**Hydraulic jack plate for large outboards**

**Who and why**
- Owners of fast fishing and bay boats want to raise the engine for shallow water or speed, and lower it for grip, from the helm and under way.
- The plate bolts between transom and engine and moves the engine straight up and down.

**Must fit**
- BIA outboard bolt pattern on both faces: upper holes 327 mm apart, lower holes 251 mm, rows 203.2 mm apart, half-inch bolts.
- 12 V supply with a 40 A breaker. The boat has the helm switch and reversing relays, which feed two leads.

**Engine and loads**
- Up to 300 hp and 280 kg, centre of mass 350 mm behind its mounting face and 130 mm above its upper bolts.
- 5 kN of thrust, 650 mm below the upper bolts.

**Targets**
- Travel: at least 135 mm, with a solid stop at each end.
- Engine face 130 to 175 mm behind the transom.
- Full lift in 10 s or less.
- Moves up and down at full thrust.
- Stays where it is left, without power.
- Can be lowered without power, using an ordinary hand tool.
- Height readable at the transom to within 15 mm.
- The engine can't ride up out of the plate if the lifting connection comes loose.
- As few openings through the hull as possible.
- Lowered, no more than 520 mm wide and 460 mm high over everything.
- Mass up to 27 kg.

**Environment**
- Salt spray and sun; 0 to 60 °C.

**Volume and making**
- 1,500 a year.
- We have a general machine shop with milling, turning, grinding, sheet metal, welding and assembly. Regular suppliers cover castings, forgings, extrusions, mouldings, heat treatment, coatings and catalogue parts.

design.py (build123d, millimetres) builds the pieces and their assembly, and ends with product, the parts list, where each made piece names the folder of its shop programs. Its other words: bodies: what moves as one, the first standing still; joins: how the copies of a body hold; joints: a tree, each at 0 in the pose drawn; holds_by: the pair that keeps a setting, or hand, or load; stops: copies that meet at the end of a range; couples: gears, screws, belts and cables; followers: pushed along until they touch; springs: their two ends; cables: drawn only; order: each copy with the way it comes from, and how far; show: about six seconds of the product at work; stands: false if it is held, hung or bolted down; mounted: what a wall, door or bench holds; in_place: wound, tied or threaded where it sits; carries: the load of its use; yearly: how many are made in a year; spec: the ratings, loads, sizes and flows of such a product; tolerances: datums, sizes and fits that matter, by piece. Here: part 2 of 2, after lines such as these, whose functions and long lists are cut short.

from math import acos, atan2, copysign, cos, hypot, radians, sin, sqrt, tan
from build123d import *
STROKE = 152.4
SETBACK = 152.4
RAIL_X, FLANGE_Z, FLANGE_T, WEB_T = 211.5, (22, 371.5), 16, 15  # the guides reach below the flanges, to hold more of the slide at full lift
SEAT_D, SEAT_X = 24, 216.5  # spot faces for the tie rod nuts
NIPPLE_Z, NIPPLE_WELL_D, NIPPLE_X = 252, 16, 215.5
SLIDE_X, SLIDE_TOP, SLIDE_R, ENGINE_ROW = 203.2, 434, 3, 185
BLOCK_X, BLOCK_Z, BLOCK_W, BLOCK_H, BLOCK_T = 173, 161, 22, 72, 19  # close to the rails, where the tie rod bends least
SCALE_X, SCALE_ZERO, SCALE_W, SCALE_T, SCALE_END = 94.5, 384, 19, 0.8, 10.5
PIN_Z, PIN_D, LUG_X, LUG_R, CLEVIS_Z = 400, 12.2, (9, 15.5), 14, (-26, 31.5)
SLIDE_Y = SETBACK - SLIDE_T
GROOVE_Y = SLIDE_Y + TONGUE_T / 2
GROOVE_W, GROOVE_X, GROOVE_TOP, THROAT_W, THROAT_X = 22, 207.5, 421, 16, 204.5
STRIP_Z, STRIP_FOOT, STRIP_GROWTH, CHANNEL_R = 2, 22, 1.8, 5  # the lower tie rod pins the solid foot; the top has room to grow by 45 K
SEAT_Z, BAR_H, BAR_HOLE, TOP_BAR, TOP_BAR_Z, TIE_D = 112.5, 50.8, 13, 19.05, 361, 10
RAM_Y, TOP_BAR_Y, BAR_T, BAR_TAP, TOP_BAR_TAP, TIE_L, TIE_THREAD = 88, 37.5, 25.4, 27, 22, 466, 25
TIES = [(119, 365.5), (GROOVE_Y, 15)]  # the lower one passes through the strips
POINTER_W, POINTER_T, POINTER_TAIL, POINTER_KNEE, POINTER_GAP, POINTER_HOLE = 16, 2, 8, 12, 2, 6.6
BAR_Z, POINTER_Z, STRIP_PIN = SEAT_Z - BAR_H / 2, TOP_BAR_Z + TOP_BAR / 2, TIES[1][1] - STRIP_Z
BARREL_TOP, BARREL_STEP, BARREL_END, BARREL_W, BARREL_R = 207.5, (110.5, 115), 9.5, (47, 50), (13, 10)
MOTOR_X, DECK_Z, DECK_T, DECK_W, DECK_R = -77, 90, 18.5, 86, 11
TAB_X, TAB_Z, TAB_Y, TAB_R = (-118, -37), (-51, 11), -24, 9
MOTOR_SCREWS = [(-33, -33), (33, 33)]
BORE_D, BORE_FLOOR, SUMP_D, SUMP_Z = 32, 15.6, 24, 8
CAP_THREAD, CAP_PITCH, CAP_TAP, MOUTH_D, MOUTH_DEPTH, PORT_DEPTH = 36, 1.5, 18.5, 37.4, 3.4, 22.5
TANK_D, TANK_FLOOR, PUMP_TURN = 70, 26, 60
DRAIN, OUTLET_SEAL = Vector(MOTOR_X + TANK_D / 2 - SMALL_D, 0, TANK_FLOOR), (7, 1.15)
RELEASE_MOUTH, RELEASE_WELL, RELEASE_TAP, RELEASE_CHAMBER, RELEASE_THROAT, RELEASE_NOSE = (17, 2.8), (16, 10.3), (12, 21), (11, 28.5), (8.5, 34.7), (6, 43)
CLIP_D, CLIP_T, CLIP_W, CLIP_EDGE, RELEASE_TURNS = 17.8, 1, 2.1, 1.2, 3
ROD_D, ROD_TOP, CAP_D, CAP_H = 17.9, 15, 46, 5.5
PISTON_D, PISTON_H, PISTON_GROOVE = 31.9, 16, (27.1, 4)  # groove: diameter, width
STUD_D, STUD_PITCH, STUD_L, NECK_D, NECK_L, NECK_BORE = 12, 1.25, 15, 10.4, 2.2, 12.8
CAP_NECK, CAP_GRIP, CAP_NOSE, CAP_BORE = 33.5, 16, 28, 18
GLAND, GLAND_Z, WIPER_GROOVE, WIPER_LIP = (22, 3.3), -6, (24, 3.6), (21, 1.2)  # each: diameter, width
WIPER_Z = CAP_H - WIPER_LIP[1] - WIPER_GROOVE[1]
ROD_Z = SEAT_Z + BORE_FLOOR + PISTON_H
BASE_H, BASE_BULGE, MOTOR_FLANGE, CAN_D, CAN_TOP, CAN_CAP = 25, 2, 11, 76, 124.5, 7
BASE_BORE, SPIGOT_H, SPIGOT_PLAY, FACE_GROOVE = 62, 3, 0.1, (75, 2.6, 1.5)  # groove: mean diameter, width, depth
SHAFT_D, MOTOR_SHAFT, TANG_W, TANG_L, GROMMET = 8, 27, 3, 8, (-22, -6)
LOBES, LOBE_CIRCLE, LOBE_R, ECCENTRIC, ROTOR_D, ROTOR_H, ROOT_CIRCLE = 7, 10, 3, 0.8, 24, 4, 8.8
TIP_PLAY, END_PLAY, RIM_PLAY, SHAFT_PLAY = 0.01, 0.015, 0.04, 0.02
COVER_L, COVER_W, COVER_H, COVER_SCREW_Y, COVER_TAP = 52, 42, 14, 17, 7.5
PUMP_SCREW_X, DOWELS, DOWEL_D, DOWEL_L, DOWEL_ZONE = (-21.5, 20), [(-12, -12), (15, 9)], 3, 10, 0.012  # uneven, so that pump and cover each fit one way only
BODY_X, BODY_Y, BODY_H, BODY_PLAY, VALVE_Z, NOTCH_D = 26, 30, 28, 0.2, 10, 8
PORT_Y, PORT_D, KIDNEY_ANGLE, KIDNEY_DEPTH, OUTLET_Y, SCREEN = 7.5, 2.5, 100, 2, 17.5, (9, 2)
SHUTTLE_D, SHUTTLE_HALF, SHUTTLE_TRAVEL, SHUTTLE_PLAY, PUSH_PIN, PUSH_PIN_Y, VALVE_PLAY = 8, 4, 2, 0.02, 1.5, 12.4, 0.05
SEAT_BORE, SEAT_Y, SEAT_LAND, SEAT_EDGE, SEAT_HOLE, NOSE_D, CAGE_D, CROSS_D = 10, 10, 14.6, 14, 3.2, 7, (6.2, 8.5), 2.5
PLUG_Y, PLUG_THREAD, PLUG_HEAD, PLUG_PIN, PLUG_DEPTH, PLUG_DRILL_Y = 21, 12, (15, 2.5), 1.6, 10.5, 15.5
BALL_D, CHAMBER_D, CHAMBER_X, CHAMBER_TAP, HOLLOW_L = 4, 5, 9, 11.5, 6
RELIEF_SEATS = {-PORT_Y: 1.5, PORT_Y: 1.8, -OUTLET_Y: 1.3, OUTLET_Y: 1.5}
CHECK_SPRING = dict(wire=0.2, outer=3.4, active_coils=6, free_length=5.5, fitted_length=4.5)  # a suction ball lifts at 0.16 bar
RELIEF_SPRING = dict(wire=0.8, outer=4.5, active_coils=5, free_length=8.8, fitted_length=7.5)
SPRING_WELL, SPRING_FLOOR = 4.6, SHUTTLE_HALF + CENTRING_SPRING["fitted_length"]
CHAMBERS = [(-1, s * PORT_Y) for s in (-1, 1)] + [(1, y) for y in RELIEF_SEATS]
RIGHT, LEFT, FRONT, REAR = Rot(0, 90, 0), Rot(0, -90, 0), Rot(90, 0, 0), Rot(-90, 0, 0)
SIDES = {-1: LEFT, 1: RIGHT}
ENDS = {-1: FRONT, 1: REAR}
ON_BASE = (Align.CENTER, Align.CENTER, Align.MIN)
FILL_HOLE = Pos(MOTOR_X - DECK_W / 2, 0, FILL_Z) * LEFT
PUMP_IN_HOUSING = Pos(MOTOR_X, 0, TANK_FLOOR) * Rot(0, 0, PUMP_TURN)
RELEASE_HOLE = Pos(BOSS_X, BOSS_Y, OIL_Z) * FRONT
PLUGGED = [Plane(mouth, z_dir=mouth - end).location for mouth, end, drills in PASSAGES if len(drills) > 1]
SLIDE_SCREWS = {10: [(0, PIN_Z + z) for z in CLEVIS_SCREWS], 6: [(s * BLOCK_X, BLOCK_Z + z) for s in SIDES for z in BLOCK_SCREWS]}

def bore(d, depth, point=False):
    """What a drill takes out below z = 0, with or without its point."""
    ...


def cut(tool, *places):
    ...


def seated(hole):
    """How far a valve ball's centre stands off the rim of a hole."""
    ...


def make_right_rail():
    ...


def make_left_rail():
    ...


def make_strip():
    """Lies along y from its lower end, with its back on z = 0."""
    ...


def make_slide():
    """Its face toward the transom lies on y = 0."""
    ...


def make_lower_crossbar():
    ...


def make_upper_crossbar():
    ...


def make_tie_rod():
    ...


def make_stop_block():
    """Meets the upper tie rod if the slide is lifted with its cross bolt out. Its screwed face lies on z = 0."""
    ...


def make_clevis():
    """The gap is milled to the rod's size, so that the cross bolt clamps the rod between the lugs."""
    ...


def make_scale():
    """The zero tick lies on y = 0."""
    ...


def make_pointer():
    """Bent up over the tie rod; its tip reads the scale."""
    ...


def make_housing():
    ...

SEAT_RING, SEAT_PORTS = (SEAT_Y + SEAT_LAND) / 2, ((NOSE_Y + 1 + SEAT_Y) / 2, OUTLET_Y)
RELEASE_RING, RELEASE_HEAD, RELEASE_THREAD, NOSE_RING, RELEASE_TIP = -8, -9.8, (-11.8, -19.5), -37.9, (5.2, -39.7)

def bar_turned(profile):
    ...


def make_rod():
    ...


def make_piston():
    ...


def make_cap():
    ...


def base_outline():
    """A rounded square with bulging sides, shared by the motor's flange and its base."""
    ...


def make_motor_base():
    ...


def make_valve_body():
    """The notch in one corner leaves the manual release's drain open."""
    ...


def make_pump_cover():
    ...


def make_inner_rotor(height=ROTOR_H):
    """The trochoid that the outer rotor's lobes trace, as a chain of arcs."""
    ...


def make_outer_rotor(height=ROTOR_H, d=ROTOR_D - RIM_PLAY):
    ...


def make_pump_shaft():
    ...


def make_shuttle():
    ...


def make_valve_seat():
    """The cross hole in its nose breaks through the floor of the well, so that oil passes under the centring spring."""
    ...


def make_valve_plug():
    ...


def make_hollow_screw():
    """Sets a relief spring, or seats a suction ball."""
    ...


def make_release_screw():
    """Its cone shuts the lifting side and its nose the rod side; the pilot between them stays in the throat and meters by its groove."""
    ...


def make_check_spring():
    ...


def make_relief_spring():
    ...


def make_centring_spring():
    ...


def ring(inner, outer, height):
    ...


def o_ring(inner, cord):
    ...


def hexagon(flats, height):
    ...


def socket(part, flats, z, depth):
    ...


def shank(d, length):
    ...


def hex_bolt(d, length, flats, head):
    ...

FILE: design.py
def lock_nut(d, flats, body, height):
    return hexagon(flats, body) + bar_turned([(0.94 * flats, body), (0.94 * flats, height - 1), (0.8 * flats, height)]) - Cylinder(d / 2, 2 * height)


def cap_screw(d, length, head, key):
    return socket(bar_turned([*shank(d, length), (d, 0), (head, 0), (head, 0.9 * d), (0.9 * head, d)]), key, d, 0.55 * d)


def countersunk_screw(d, length, key):
    return socket(bar_turned([*shank(d, length), (d, -0.62 * d), (2.24 * d, 0)]), key, 0, 0.4 * d)

def make_motor():
    with BuildPart() as motor:
        extrude(base_outline(), amount=MOTOR_FLANGE, dir=(0, 0, 1))
        fillet(motor.edges().group_by(Axis.Z)[-1], 1)
        chamfer(motor.edges().group_by(Axis.Z)[0], 0.5)
        seam = CAN_TOP - CAN_CAP
        add(bar_turned([(BASE_BORE - SPIGOT_PLAY, -SPIGOT_H), (BASE_BORE - SPIGOT_PLAY, 1), (CAN_D, 1), (CAN_D, seam - 0.5), (CAN_D - 1, seam), (CAN_D, seam + 0.5),
                        (CAN_D, CAN_TOP - 1.5), (CAN_D - 3, CAN_TOP), (17, CAN_TOP + 1), (16, CAN_TOP + 9), (12, CAN_TOP + 11)]))
        with Locations((*GROMMET, CAN_TOP)):
            Cylinder(7, 8)
        cut(bore(6.6, MOTOR_FLANGE), *[Pos(x, y, MOTOR_FLANGE) for x, y in MOTOR_SCREWS])
        cut(bore(SHAFT_D + 0.05, 30), Pos(0, 0, -SPIGOT_H) * Rot(180, 0, 0))
    return motor.part


def make_motor_shaft():
    with BuildPart() as shaft:
        add(bar_turned([(SHAFT_D, TANG_L - MOTOR_SHAFT), (SHAFT_D, 30 - SPIGOT_H)]))
        with Locations((0, 0, -MOTOR_SHAFT)):
            Box(SHAFT_D - 1, TANG_W, TANG_L, align=ON_BASE)
    return shaft.part


def make_circlip():
    with BuildPart() as clip:
        with BuildSketch():
            Circle(CLIP_D / 2)
            with Locations((0, CLIP_W / 6)):
                Circle(CLIP_D / 2 - 5 * CLIP_W / 6, mode=Mode.SUBTRACT)
            Rectangle(2 * CLIP_W, CLIP_D, align=(Align.CENTER, Align.MIN), mode=Mode.SUBTRACT)
        extrude(amount=-CLIP_T)
    return clip.part


def make_screen():
    d, height = SCREEN
    with BuildPart() as screen:
        Cylinder(d / 2, height, align=ON_BASE)
        cut(bore(d - 2, height - 0.3), Pos(0, 0, height))
        with GridLocations(1.4, 1.4, 3, 3):
            Hole(0.5)
    return screen.part


def make_cable_tie():
    with BuildPart() as tie:
        with BuildSketch():
            RectangleRounded(29, 29, 11)
            RectangleRounded(27, 27, 10, mode=Mode.SUBTRACT)
        extrude(amount=2, both=True)
        with Locations((-16, -3, 0)):
            Box(5, 6, 6)
    return tie.part


ACTUATOR = Pos(0, RAM_Y, SEAT_Z)
PUMP = ACTUATOR * PUMP_IN_HOUSING
ROTORS = PUMP * Pos(0, 0, BODY_H)
VALVES = PUMP * Pos(0, 0, VALVE_Z)
BASE = ACTUATOR * Pos(MOTOR_X, 0, DECK_Z)
MOTOR = BASE * Pos(0, 0, BASE_H)
CAP_AT = ACTUATOR * Pos(0, 0, BARREL_TOP)
ROD_AT = Pos(0, RAM_Y, ROD_Z)
RELEASE_AT = ACTUATOR * RELEASE_HOLE
FILLER = ACTUATOR * FILL_HOLE * Pos(0, 0, -1)
PIN = Pos(0, RAM_Y, PIN_Z)
FOOT_BOLT = Pos(MOTOR_X, RAM_Y, BAR_Z)
# Each valve's z runs outward from the middle of the valve body; the first of each pair serves the lifting side
HOLDING = [VALVES * way for way in ENDS.values()]
RELIEF = [VALVES * Pos(0, y) * RIGHT for y in RELIEF_SEATS]
SUCTION = [VALVES * Pos(0, s * PORT_Y) * LEFT for s in ENDS]
CHECK_SEAT, RELIEF_SEAT = [seated(s["outer"] - 2 * s["wire"]) for s in (CHECK_SPRING, RELIEF_SPRING)]
HOLDING_BALL = SEAT_EDGE + seated(SEAT_HOLE)
RELIEF_BALLS = [CHAMBER_X + seated(d) for d in RELIEF_SEATS.values()]
SUCTION_BALL = CHAMBER_X + CHECK_SPRING["fitted_length"] + CHECK_SEAT
CONNECTOR = Pos(-142, 70, 351) * Rot(-50, 0, 0)
TIE_AT = Pos(-143, 74, 227)


def up(z):
    return Pos(0, 0, z)


if __name__ == "__main__":
    washer_12, washer_10 = ring(13, 24, 2.5), ring(10.5, 20, 2)

    strip, tie_rod, seat, plug, hollow_screw = make_strip(), make_tie_rod(), make_valve_seat(), make_valve_plug(), make_hollow_screw()
    check_spring, relief_spring, ball = make_check_spring(), make_relief_spring(), Sphere(BALL_D / 2)
    stop_block = make_stop_block()
    nipple = hexagon(7, 3) + bar_turned([*shank(6, 5.5), (6, 0), (4.5, 0), (4.5, 5.5), (6.5, 7), (6.5, 8), (4, 10)])
    assembly = Compound(children=[
        Location() * make_left_rail(),  # Left rail-1
        Location() * make_right_rail(),  # Right rail-1
        *[Plane((s * GROOVE_X, GROOVE_Y, STRIP_Z), (0, -s, 0), (-s, 0, 0)).location * strip for s in SIDES],  # Bearing strip
        *[Pos(s * NIPPLE_X, GROOVE_Y, NIPPLE_Z) * way * nipple for s, way in SIDES.items()],  # Grease nipple
        Pos(0, RAM_Y, BAR_Z) * make_lower_crossbar(),  # Lower crossbar-1
        Pos(0, TOP_BAR_Y, TOP_BAR_Z) * make_upper_crossbar(),  # Upper crossbar-1
        *[Pos(0, RAM_Y, BAR_Z) * way * up(RAIL_X + 2.5) * hex_bolt(12, 40, 18, 7.5) for way in SIDES.values()],  # Lower bar bolt
        *[Pos(0, TOP_BAR_Y, TOP_BAR_Z) * way * up(RAIL_X + 2) * hex_bolt(10, 35, 16, 6.4) for way in SIDES.values()],  # Upper bar bolt
        *[Pos(0, y, z) * RIGHT * tie_rod for y, z in TIES],  # Tie rod
        *[Pos(0, y, z) * way * up(SEAT_X + 2) * lock_nut(10, 16, 8.4, 11.4) for y, z in TIES for way in SIDES.values()],  # Tie rod nut
        *[Pos(0, y, z) * way * up(SEAT_X) * washer_10 for y, z in TIES for way in SIDES.values()],  # Washer M10
        *[Pos(0, TOP_BAR_Y, TOP_BAR_Z) * way * up(RAIL_X) * washer_10 for way in SIDES.values()],  # Washer M10
        *[Pos(0, RAM_Y, BAR_Z) * way * up(RAIL_X) * washer_12 for way in SIDES.values()],  # Washer M12
        *[FOOT_BOLT * way * up(z) * washer_12 for way, z in ((FRONT, -TAB_Y), (REAR, BAR_T / 2))],  # Washer M12
        *[PIN * way * up(LUG_X[1]) * washer_12 for way in SIDES.values()],  # Washer M12
        FOOT_BOLT * REAR * up(BAR_T / 2 + 2.5) * hex_bolt(12, 60, 18, 7.5),  # Foot bolt-1
        FOOT_BOLT * FRONT * up(2.5 - TAB_Y) * lock_nut(12, 18, 10.8, 14.4),  # Foot nut-1
        Pos(SCALE_X, TOP_BAR_Y, POINTER_Z) * make_pointer(),  # Pointer-1
        Pos(SCALE_X, TOP_BAR_Y, POINTER_Z + POINTER_T) * socket(bar_turned([*shank(6, 12), (6, 0), (10.5, 0), (10.5, 0.5), (9.5, 1.3), (7.5, 2.5), (4.8, 3.3)]), 4, 3.3, 2),  # Pointer screw-1
        Pos(0, SLIDE_Y, 0) * make_slide(),  # Slide plate-1
        Pos(SCALE_X, SLIDE_Y, SCALE_ZERO) * FRONT * make_scale(),  # Height scale-1
        *[Pos(s * BLOCK_X, SLIDE_Y, BLOCK_Z) * REAR * stop_block for s in SIDES],  # Stop block
        *[Pos(x, SETBACK, z) * REAR * countersunk_screw(6, 30, 4) for x, z in SLIDE_SCREWS[6]],  # Block screw
        PIN * make_clevis(),  # Clevis-1
        *[Pos(x, SETBACK, z) * REAR * countersunk_screw(10, 30, 6) for x, z in SLIDE_SCREWS[10]],  # Clevis screw
        PIN * RIGHT * up(LUG_X[1] + 2.5) * hex_bolt(12, 50, 18, 7.5),  # Cross bolt-1
        PIN * LEFT * up(LUG_X[1] + 2.5) * lock_nut(12, 18, 5.5, 8),  # Cross bolt nut-1
        ACTUATOR * make_housing(),  # Housing-1
        *[ACTUATOR * place * up(-0.5) * socket(bar_turned([*shank(8, 8), (8, 0)]), 4, 0, 4) for place in PLUGGED],  # Passage plug
        ROD_AT * make_rod(),  # Ram rod-1
        ROD_AT * make_piston(),  # Piston-1
        ROD_AT * up(-PISTON_H / 2) * o_ring(27, 3),  # Piston seal-1
        ROD_AT * up(-NECK_L / 2) * o_ring(10, 1.5),  # Neck seal-1
        CAP_AT * make_cap(),  # Cylinder cap-1
        CAP_AT * up(-MOUTH_DEPTH / 2) * o_ring(33, 2.5),  # Cap seal-1
        CAP_AT * up(GLAND_Z) * o_ring(17.5, 2.5),  # Rod seal-1
        CAP_AT * up(WIPER_Z) * (ring(ROD_D, *WIPER_GROOVE) + ring(ROD_D, WIPER_LIP[0] - 1, CAP_H - WIPER_Z)),  # Scraper-1
        RELEASE_AT * Rot(0, 0, 50) * make_release_screw(),  # Release screw-1
        RELEASE_AT * up(RELEASE_RING) * o_ring(13.5, 1.5),  # Release seal-1
        RELEASE_AT * up(NOSE_RING) * o_ring(3.5, 1.5),  # Nose seal-1
        RELEASE_AT * up(-CLIP_EDGE) * make_circlip(),  # Release circlip-1
        PUMP * make_valve_body(),  # Valve body-1
        *[PUMP * Pos(0, s * OUTLET_Y, -OUTLET_SEAL[1] / 2) * o_ring(4, 1.5) for s in ENDS],  # Port seal
        VALVES * REAR * make_shuttle(),  # Shuttle-1
        *[place * up(SHUTTLE_HALF) * make_centring_spring() for place in HOLDING],  # Centring spring
        *[place * seat for place in HOLDING],  # Valve seat
        *[place * up(SEAT_RING) * o_ring(7.5, 1.5) for place in HOLDING],  # Seat seal
        *[place * plug for place in HOLDING],  # Valve plug
        *[place * up(BODY_Y - NECK_L / 2) * o_ring(10, 1.5) for place in HOLDING],  # Neck seal
        *[place * up(HOLDING_BALL) * ball for place in HOLDING],  # Ball
        *[place * up(SUCTION_BALL) * ball for place in SUCTION],  # Ball
        *[place * up(z) * ball for place, z in zip(RELIEF, RELIEF_BALLS)],  # Ball
        *[place * up(PLUG_Y - CHECK_SPRING["fitted_length"]) * check_spring for place in HOLDING],  # Check spring
        *[place * up(CHAMBER_X) * check_spring for place in SUCTION],  # Check spring
        *[place * up(z + RELIEF_SEAT) * relief_spring for place, z in zip(RELIEF, RELIEF_BALLS)],  # Relief spring
        *[place * up(SUCTION_BALL + seated(PORT_D)) * hollow_screw for place in SUCTION],  # Hollow screw
        *[place * up(z + RELIEF_SEAT + RELIEF_SPRING["fitted_length"]) * hollow_screw for place, z in zip(RELIEF, RELIEF_BALLS)],  # Hollow screw
        *[place * up(BODY_X - SCREEN[1]) * make_screen() for place in SUCTION],  # Suction screen
        ROTORS * up(END_PLAY / 2) * make_inner_rotor(),  # Inner rotor-1
        ROTORS * Pos(ECCENTRIC, 0, END_PLAY / 2) * make_outer_rotor(),  # Outer rotor-1
        ROTORS * make_pump_cover(),  # Pump cover-1
        ROTORS * make_pump_shaft(),  # Pump shaft-1
        *[ROTORS * Pos(x, y, -DOWEL_L / 2) * Cylinder(DOWEL_D / 2, DOWEL_L, align=ON_BASE) for x, y in DOWELS],  # Dowel
        *[ROTORS * Pos(0, s * COVER_SCREW_Y, COVER_H) * cap_screw(4, 20, 7, 3) for s in ENDS],  # Cover screw
        *[ROTORS * Pos(x, 0, COVER_H) * cap_screw(5, 50, 8.5, 4) for x in PUMP_SCREW_X],  # Pump screw
        BASE * make_motor_base(),  # Motor base-1
        *[BASE * up(z) * o_ring(FACE_GROOVE[0] - 2, 2) for z in (FACE_GROOVE[2] / 2, BASE_H - FACE_GROOVE[2] / 2)],  # Base seal
        FILLER * ring(10, 14, 1),  # Filler seal-1
        FILLER * up(1) * socket(bar_turned([*shank(10, 8), (10, 0), (14, 0), (14, 3)]), 5, 3, 5),  # Fill plug-1
        MOTOR * make_motor(),  # Motor-1
        MOTOR * Rot(0, 0, PUMP_TURN) * make_motor_shaft(),  # Motor shaft-1
        *[MOTOR * Pos(x, y, MOTOR_FLANGE) * cap_screw(6, 50, 10, 5) for x, y in MOTOR_SCREWS],  # Motor screw
        CONNECTOR * (hexagon(16, 12) + bar_turned([(14, 12), (14, 24)])),  # Connector-1
        TIE_AT * make_cable_tie(),  # Cable tie-1
    ])


def at(place, z=0.0):
    return list((place * up(z)).position)


def along(place, sign=1):
    return list(Plane(place).z_dir * sign)


def copies(name, *numbers):
    return [f"{name}-{n}" for n in numbers]


def put(names, way=None, travel=60):
    return {"put": names.split(", ") if isinstance(names, str) else names, **({"from": way, "travel": travel} if way else {})}


def made(name, material, finish, *threads):
    return name, {"folder": name.lower().replace(" ", "_"), "material": material, "finish": finish, "threads": list(threads)}


def thread(male, d, pitch, place, start, end):
    return {"male": male, "d": d, "pitch": pitch, "from": at(place, start), "to": at(place, end)}


def bought(name, kind, finish="stainless steel", material="stainless steel 316", **more):
    return name, {"bought": kind, "finish": finish, "material": material, **more}


def seal(name, size):
    return bought(name, f"ORING {size}", "black rubber", "rubber NBR 90 Shore")


def lead(colour, side):
    """One motor lead: through the sheath, then bundled up beside the motor as far as the connector."""
    shift = Vector(2.1 * side, 0, 0)
    start, end = MOTOR * Pos(GROMMET[0], GROMMET[1] - 2.1 * side, CAN_TOP + 4), CONNECTOR * Pos(2.5 * side, 0)
    path = [Vector(-114, 80 - 2.1 * side, 361 + side), Vector(-133, 76, 345) + shift, *[Vector(p) + shift for p in SHEATH + BUNDLE]]
    return {"d": 4.2, "finish": colour, "through": [["frame", at(start), [-0.4, 0, 1]], *[["frame", list(p)] for p in path], ["frame", at(end), along(CONNECTOR)]]}


SHEATH = [(-148, 74, 324), (-158, 73, 274), (-151, 71, 227), (-153, 72, 162), (-149, 84, 134), (-146, 92, 162), (-146, 82, 227), (-150, 90, 284),
          (-143, 100, 314), (-140, 94, 277), (-136, 78, 227), (-129, 64, 187), (-125, 58, 137)]
BUNDLE = [(-127, 52, 121), (-136, 52, 130), (-138, 58, 167), (-143, 64, 227), (-137, 70, 267), (-123, 84, 310), (-124, 98, 331), (-131, 106, 307), (-143, 104, 257),
          (-143, 74, 227), (-139, 74, 162), (-135, 82, 144), (-134, 78, 172), (-135, 69, 227), (-129, 60, 277), (-134, 60, 314), (-139, 63, 340)]
X, Y, Z, NX, NY, NZ = [1, 0, 0], [0, 1, 0], [0, 0, 1], [-1, 0, 0], [0, -1, 0], [0, 0, -1]
ALU, STAINLESS, STEEL, HERE = "aluminium 6061-T6", "stainless steel 316", "free-cutting steel 11SMnPb30", Location()
IRON, CASE_STEEL, SHORT_THREAD = "ductile iron", "case-hardening steel 16MnCr5", 20.5
UNDER_PISTON, ROD_SIDE = at(ACTUATOR, SUMP_Z + 2), at(ROD_AT * Pos(0, 12.5), STROKE / 2)
BALLS = [  # name, place, ball's centre, way it opens, lift, spring, the spring's fixed end
    *[(f"{n} holding", p, HOLDING_BALL, 1, PLUG_Y - PLUG_PIN - HOLDING_BALL - BALL_D / 2, f"Check spring-{k + 1}", PLUG_Y) for k, (n, p) in enumerate(zip(("up", "down"), HOLDING))],
    *[(f"{n} suction", p, SUCTION_BALL, -1, 1, f"Check spring-{k + 3}", CHAMBER_X) for k, (n, p) in enumerate(zip(("up", "down"), SUCTION))],
    *[(f"{n} relief", p, z, 1, 0.4, f"Relief spring-{k + 1}", z + RELIEF_SEAT + RELIEF_SPRING["fitted_length"])
      for k, (n, p, z) in enumerate(zip(("up", "down", "lower thermal", "upper thermal"), RELIEF, RELIEF_BALLS))],
]

product = {
    "name": "Hydraulic jack plate",
    "yearly": 1500,
    "pieces": dict([
        *[made(name, ALU, "aluminium") for name in ("Left rail", "Right rail", "Slide plate", "Lower crossbar", "Upper crossbar", "Stop block")],
        made("Bearing strip", "acetal (POM)", "white plastic"),
        made("Tie rod", "stainless steel 316 strain-hardened", "blackened steel"),
        made("Clevis", STAINLESS, "stainless steel"),
        made("Height scale", "aluminium 5052-H32", "dark grey anodised"),
        made("Pointer", "aluminium 5052-H32", "aluminium"),
        made("Housing", "aluminium A356", "#2b2b2d paint", thread(False, CAP_THREAD, CAP_PITCH, up(BARREL_TOP), -MOUTH_DEPTH, -CAP_TAP),
             thread(False, RELEASE_TAP[0], 1, RELEASE_HOLE, -RELEASE_WELL[1], -RELEASE_TAP[1]), thread(False, 10, 1, FILL_HOLE, -1, (TANK_D - DECK_W) / 2)),
        made("Ram rod", STAINLESS, "polished stainless steel", thread(True, STUD_D, STUD_PITCH, HERE, -NECK_L, -STUD_L)),
        made("Piston", ALU, "grey anodised", thread(False, STUD_D, STUD_PITCH, HERE, -NECK_L, -PISTON_H)),
        made("Cylinder cap", ALU, "black anodised", thread(True, CAP_THREAD, CAP_PITCH, HERE, -MOUTH_DEPTH, -CAP_GRIP)),
        made("Release screw", STAINLESS, "blackened steel", thread(True, RELEASE_TAP[0], 1, HERE, *RELEASE_THREAD)),
        made("Motor base", ALU, "black anodised"),
        made("Valve body", IRON, "steel", *[thread(False, PLUG_THREAD, 1, up(VALVE_Z) * way, BODY_Y - NECK_L, BODY_Y - PLUG_DEPTH) for way in ENDS.values()],
             *[thread(False, 6, 1, Pos(0, y, VALVE_Z) * SIDES[side], BODY_X - SCREEN[1] * (side < 0), BODY_X - CHAMBER_TAP) for side, y in CHAMBERS]),
        made("Pump cover", IRON, "steel"),
        made("Inner rotor", "sintered steel", "steel"),
        made("Outer rotor", "sintered steel", "steel"),
        made("Pump shaft", CASE_STEEL, "steel"),
        made("Shuttle", STEEL, "steel"),
        made("Valve seat", CASE_STEEL, "steel"),
        made("Valve plug", STEEL, "steel", thread(True, PLUG_THREAD, 1, HERE, PLUG_Y, BODY_Y - NECK_L)),
        made("Hollow screw", STEEL, "steel", thread(True, 6, 1, HERE, 0, HOLLOW_L)),
        made("Check spring", "spring steel", "steel"),
        made("Relief spring", "spring steel", "steel"),
        made("Centring spring", "spring steel", "steel"),
        bought("Lower bar bolt", "ISO4017 M12x40"), bought("Upper bar bolt", "ISO4017 M10x35"),
        *[bought(name, f"short-thread hexagon bolt DIN 7990 M12x{length}", threads=[thread(True, 12, 1.75, HERE, SHORT_THREAD - length, -length)])
          for name, length in (("Foot bolt", 60), ("Cross bolt", 50))],
        bought("Foot nut", "ISO7040 M12"), bought("Tie rod nut", "ISO7040 M10"),
        bought("Cross bolt nut", "thin nylon-insert nut M12", threads=[thread(False, 12, 1.75, HERE, 0, 8)]),
        bought("Washer M10", "ISO7089 M10"), bought("Washer M12", "ISO7089 M12"), bought("Pointer screw", "ISO7380 M6x12"),
        bought("Block screw", "ISO10642 M6x30"), bought("Clevis screw", "ISO10642 M10x30"),
        bought("Cover screw", "ISO4762 M4x20"), bought("Dowel", "ISO2338 3x10", "steel", "steel"),
        bought("Release circlip", "retaining ring DIN 472 17x1", "blackened steel", flexible=True),
        bought("Suction screen", "brass-rimmed mesh filter disc 9x2, 100 um", "brass", "brass"),
        bought("Pump screw", "ISO4762 M5x50"), bought("Motor screw", "ISO4762 M6x50"), bought("Ball", "BALL 4", "steel", "bearing steel 100Cr6"),
        bought("Grease nipple", "grease nipple DIN 71412 A M6x1", threads=[thread(True, 6, 1, HERE, 0, -5.5)]),
        bought("Passage plug", "taper-thread pipe plug DIN 906 M8x1", threads=[thread(True, 8, 1, HERE, 0, -8)]),
        bought("Fill plug", "screw plug DIN 908 M10x1", threads=[thread(True, 10, 1, HERE, 0, -8)]),
        seal("Piston seal", "27x3"), seal("Neck seal", "10x1.5"), seal("Cap seal", "33x2.5"), seal("Rod seal", "17.5x2.5"), seal("Release seal", "13.5x1.5"),
        seal("Port seal", "4x1.5"), seal("Nose seal", "3.5x1.5"), seal("Seat seal", "7.5x1.5"), seal("Base seal", "73x2"),
        bought("Filler seal", "sealing ring DIN 7603 A10x14x1", "aluminium", "aluminium"),
        bought("Scraper", "snap-in rod scraper 18x24x3.6/4.8, NBR", "black rubber", "rubber NBR"),
        *[bought(name, "reversible permanent-magnet trim motor 12 V 300 W 3500 rpm, sealed, with thermal switch", finish, "steel", grams=grams)
          for name, finish, grams in (("Motor", "black gloss paint", 2300), ("Motor shaft", "steel", 20))],
        bought("Connector", "sealed two-pole connector 12 V 40 A", "black plastic", "PA6", grams=15),
        bought("Cable tie", "cable tie 4 x 150", "black plastic", "PA6", grams=1),
    ]),

    "bodies": {
        "frame": ["Left rail-1", "Right rail-1"],
        "slide": ["Slide plate-1", "Height scale-1", "Stop block-1", "Stop block-2", "Clevis-1", "Cross bolt-1", "Cross bolt nut-1", "Ram rod-1", "Piston-1", "Piston seal-1", "Neck seal-1",
                  *copies("Block screw", 1, 2, 3, 4), *copies("Clevis screw", 1, 2), *copies("Washer M12", 5, 6)],
        "drive": ["Motor shaft-1", "Pump shaft-1", "Inner rotor-1"],
        "outer rotor": ["Outer rotor-1"],
        "shuttle": ["Shuttle-1"],
        "release screw": ["Release screw-1", "Release seal-1", "Nose seal-1"],
        **{f"{valve[0]} ball": [f"Ball-{k + 1}"] for k, valve in enumerate(BALLS)},
    },

    # Screws in tapped holes go in with thread locker, which also locks the piston and seals the hollow screws and passage plugs; no join is listed for it
    "joins": [["Height scale-1", "Slide plate-1", "glue"], *[[name, "Valve body-1", "press"] for name in copies("Dowel", 1, 2) + copies("Suction screen", 1, 2)]],
    "joints": [
        {"name": "lift", "type": "slide", "on": "frame", "moves": "slide", "at": at(ROD_AT), "axis": Z, "range": [0, STROKE], "holds_by": "load"},
        {"name": "pump", "type": "hinge", "on": "frame", "moves": "drive", "at": at(ROTORS), "axis": Z},
        {"name": "rotor", "type": "hinge", "on": "frame", "moves": "outer rotor", "at": at(ROTORS * Pos(ECCENTRIC, 0)), "axis": Z},
        {"name": "pilot", "type": "slide", "on": "frame", "moves": "shuttle", "at": at(VALVES), "axis": along(HOLDING[1]), "range": [-SHUTTLE_TRAVEL, SHUTTLE_TRAVEL], "holds_by": "load"},
        # Backed out against its circlip, the screw opens both sides of the piston to the reservoir
        {"name": "release", "type": "screw", "on": "frame", "moves": "release screw", "at": at(RELEASE_AT), "axis": NY, "pitch": 1, "range": [0, RELEASE_TURNS * 360],
         "holds_by": ["Release screw-1", "Housing-1"]},
        *[{"name": name, "type": "slide", "on": "frame", "moves": f"{name} ball", "at": at(place, z), "axis": along(place, way), "range": [0, lift], "holds_by": "load"}
          for name, place, z, way, lift, _, _ in BALLS],
    ],
    "stops": [{"joint": "lift", "at": 0, "between": ["Piston-1", "Housing-1"]}, {"joint": "lift", "at": STROKE, "between": ["Piston-1", "Cylinder cap-1"]},
              {"joint": "release", "at": 0, "between": ["Release screw-1", "Housing-1"]},
              {"joint": "release", "at": RELEASE_TURNS * 360, "between": ["Release screw-1", "Release circlip-1"]},
              *[{"joint": "pilot", "at": s * SHUTTLE_TRAVEL, "between": ["Shuttle-1", f"Valve seat-{k + 1}"]} for k, s in enumerate(ENDS)]],
    "couples": [{"follows": "rotor", "drive": "pump", "ratio": (LOBES - 1) / LOBES, "between": ["Outer rotor-1", "Inner rotor-1"]}],
    "followers": [{"joint": BALLS[k][0], "between": [f"Ball-{k + 1}", "Shuttle-1", f"Valve seat-{k + 1}"], "toward": -1} for k in (0, 1)],
    "springs": [{"copy": spring, "from": ["frame", at(place, fixed)], "to": [f"{name} ball", at(place, z + way * (RELIEF_SEAT if "relief" in name else CHECK_SEAT))]}
                for name, place, z, way, _, spring, fixed in BALLS]
    + [{"copy": f"Centring spring-{k}", "from": ["frame", at(p, SPRING_FLOOR)], "to": ["shuttle", at(p, SHUTTLE_HALF)]} for k, p in enumerate(HOLDING, 1)],
    # The boat's harness brings the supply, its 40 A breaker and the reversing relays. The third cable is the black sleeve over both leads
    "cables": [lead("#1580d8 plastic", -1), lead("#12b48c plastic", 1), {"d": 9, "finish": "black rubber", "through": [["frame", list(p)] for p in SHEATH]}],
    # The oil goes in before the fill plug, with the ram run up, and the hollow screws are set on a gauge; neither is a step
    "order": [
        *[{"group": f"{part} {k + 1}", "steps": [put(f"Valve {part}-{k + 1}"), put(f"{ring_name}-{k + first}", along(place, -1))]}
          for k, place in enumerate(HOLDING) for part, ring_name, first in (("seat", "Seat seal", 1), ("plug", "Neck seal", 2))],
        {"group": "valves", "steps": [
            put("Valve body-1"), put("Shuttle-1", along(HOLDING[0])),
            *[put(name, along(p)) for k, p in enumerate(HOLDING, 1) for name in (f"Centring spring-{k}", f"@seat {k}", f"Ball-{k}", f"Check spring-{k}", f"@plug {k}")],
            *[put(copies(name, k, k + 1), along(SUCTION[0])) for name, k in (("Check spring", 3), ("Ball", 3), ("Hollow screw", 1), ("Suction screen", 1))],
            *[put(copies(name, *range(k, k + len(RELIEF))), along(RELIEF[0])) for name, k in (("Ball", 5), ("Relief spring", 1), ("Hollow screw", 3))],
            put(copies("Dowel", 1, 2), Z), put("Outer rotor-1", Z), put("Inner rotor-1", Z), put("Pump cover-1", Z), put("Pump shaft-1", Z), put(copies("Cover screw", 1, 2), Z)]},
        {"group": "cap", "steps": [put("Cylinder cap-1"), put("Rod seal-1", Z), put("Scraper-1", Z), put("Cap seal-1", NZ)]},
        {"group": "ram", "steps": [put("Ram rod-1"), put("@cap", NZ, 220), put("Neck seal-1", NZ), put("Piston-1", NZ), put("Piston seal-1", NZ)]},
        {"group": "release", "steps": [put("Release screw-1"), put("Release seal-1, Nose seal-1", Y)]},
        {"group": "actuator", "steps": [
            put("Housing-1"), put(copies("Passage plug", 1, 2), NX), put("Passage plug-3", NZ), put(copies("Port seal", 1, 2), Z, 200), put("@valves", Z, 200),
            put(copies("Pump screw", 1, 2), Z, 200), put("@ram", Z, 220), put("@release", NY), put("Release circlip-1", NY),
            put("Base seal-1", Z, 140), put("Motor base-1", Z, 140), put("Base seal-2", Z, 140),
            put("Motor-1, Motor shaft-1", Z, 140), put(copies("Motor screw", 1, 2), Z, 180), put("Filler seal-1", NX), put("Fill plug-1", NX)]},
        {"group": "slide", "steps": [put("Slide plate-1"), put("Clevis-1, Stop block-1, Stop block-2, Height scale-1", NY),
                                     put(copies("Clevis screw", 1, 2) + copies("Block screw", 1, 2, 3, 4), Y)]},
        *[{"group": side, "steps": [put(f"{side} rail-1"), put(f"Bearing strip-{k}", inward), put(f"Grease nipple-{k}", outward)]}
          for k, side, inward, outward in ((1, "Left", X, NX), (2, "Right", NX, X))],
        put("Lower crossbar-1"), put("@actuator", Z), put("Washer M12-4", Y), put("Foot bolt-1", Y, 80), put("Washer M12-3", NY), put("Foot nut-1", NY),
        put("@slide", Y, 80), put("Washer M12-6", X), put("Cross bolt-1", X), put("Washer M12-5", NX), put("Cross bolt nut-1", NX),
        put("@Left", NX, 120), put("Washer M12-1", NX), put("Lower bar bolt-1", NX), put("Upper crossbar-1", X), put("Washer M10-5", NX), put("Upper bar bolt-1", NX),
        put("@Right", X, 120), put("Washer M12-2", X), put("Lower bar bolt-2", X), put("Washer M10-6", X), put("Upper bar bolt-2", X),
        put(copies("Tie rod", 1, 2), X, 480), put(copies("Washer M10", 1, 3), NX), put(copies("Tie rod nut", 1, 3), NX),
        put(copies("Washer M10", 2, 4), X), put(copies("Tie rod nut", 2, 4), X), put("Pointer-1", Z, 100), put("Pointer screw-1", Z, 100),
        put("Connector-1", Z, 100), {"put": ["Cable tie-1"], "in_place": "tied"},
    ],
    "show": [
        {"move": {"pilot": SHUTTLE_TRAVEL}, "seconds": 0.3}, {"move": {"lift": STROKE, "pump": -2520}, "seconds": 2.6, "steady": True},
        {"move": {"pilot": -SHUTTLE_TRAVEL}, "seconds": 0.6}, {"move": {"lift": 0, "pump": 0}, "seconds": 2.4, "steady": True}, {"move": {"pilot": 0}, "seconds": 0.2},
    ],
    # Both dowels enter the cover only if their holes are held this closely in both pieces
    "tolerances": {name: {"features": [{"at": [x + DOWEL_D / 2, y, z], "position": DOWEL_ZONE} for x, y in DOWELS]}
                   for name, z in (("Valve body", BODY_H - DOWEL_L / 4), ("Pump cover", COVER_H / 2))},
    "carries": [{"on": ["Slide plate-1"], "newtons": 2780}],
    "spec": {
        "volts": 12, "watts": 300, "size": [None, None, SLIDE_TOP], "grams": 26000,
        "work": [{"drive": "lift", "by": "fluid", "out": "lift", "travel": STROKE, "newtons": 5600, "rated": 9400}],
        # Oil at the thermal relief's setting, thrust at the propeller of a 20 inch leg, and the engine's weight at its centre
        "loads": [{"in": "Housing-1", "bar": 160}, {"on": "Slide plate-1", "newtons": 5000, "way": NY, "at": [0, SETBACK + 500, -263]},
                  {"on": "Slide plate-1", "newtons": 2780, "way": NZ, "at": [0, SETBACK + 350, 522]}],
        "flows": [{"of": "hydraulic oil", "bar": bar, "in": at(PUMP * Pos(0, s * PORT_Y), BODY_H - 1), "out": out, "open": {valve: 1.7}, "shut": {valve: 0}, "bore": 0.8}
                  for s, bar, valve, out in ((-1, 120, "up holding", UNDER_PISTON), (1, 84, "down holding", ROD_SIDE))]
        + [{"of": "hydraulic oil", "bar": 35, "in": side, "out": at(ACTUATOR * Pos(DRAIN), BODY_H), "open": {"release": RELEASE_TURNS * 360}, "shut": {"release": 0}, "bore": 0.3}
           for side in (UNDER_PISTON, ROD_SIDE)],
    },
    "stands": False,
    "mounted": ["Left rail-1", "Right rail-1"],
}
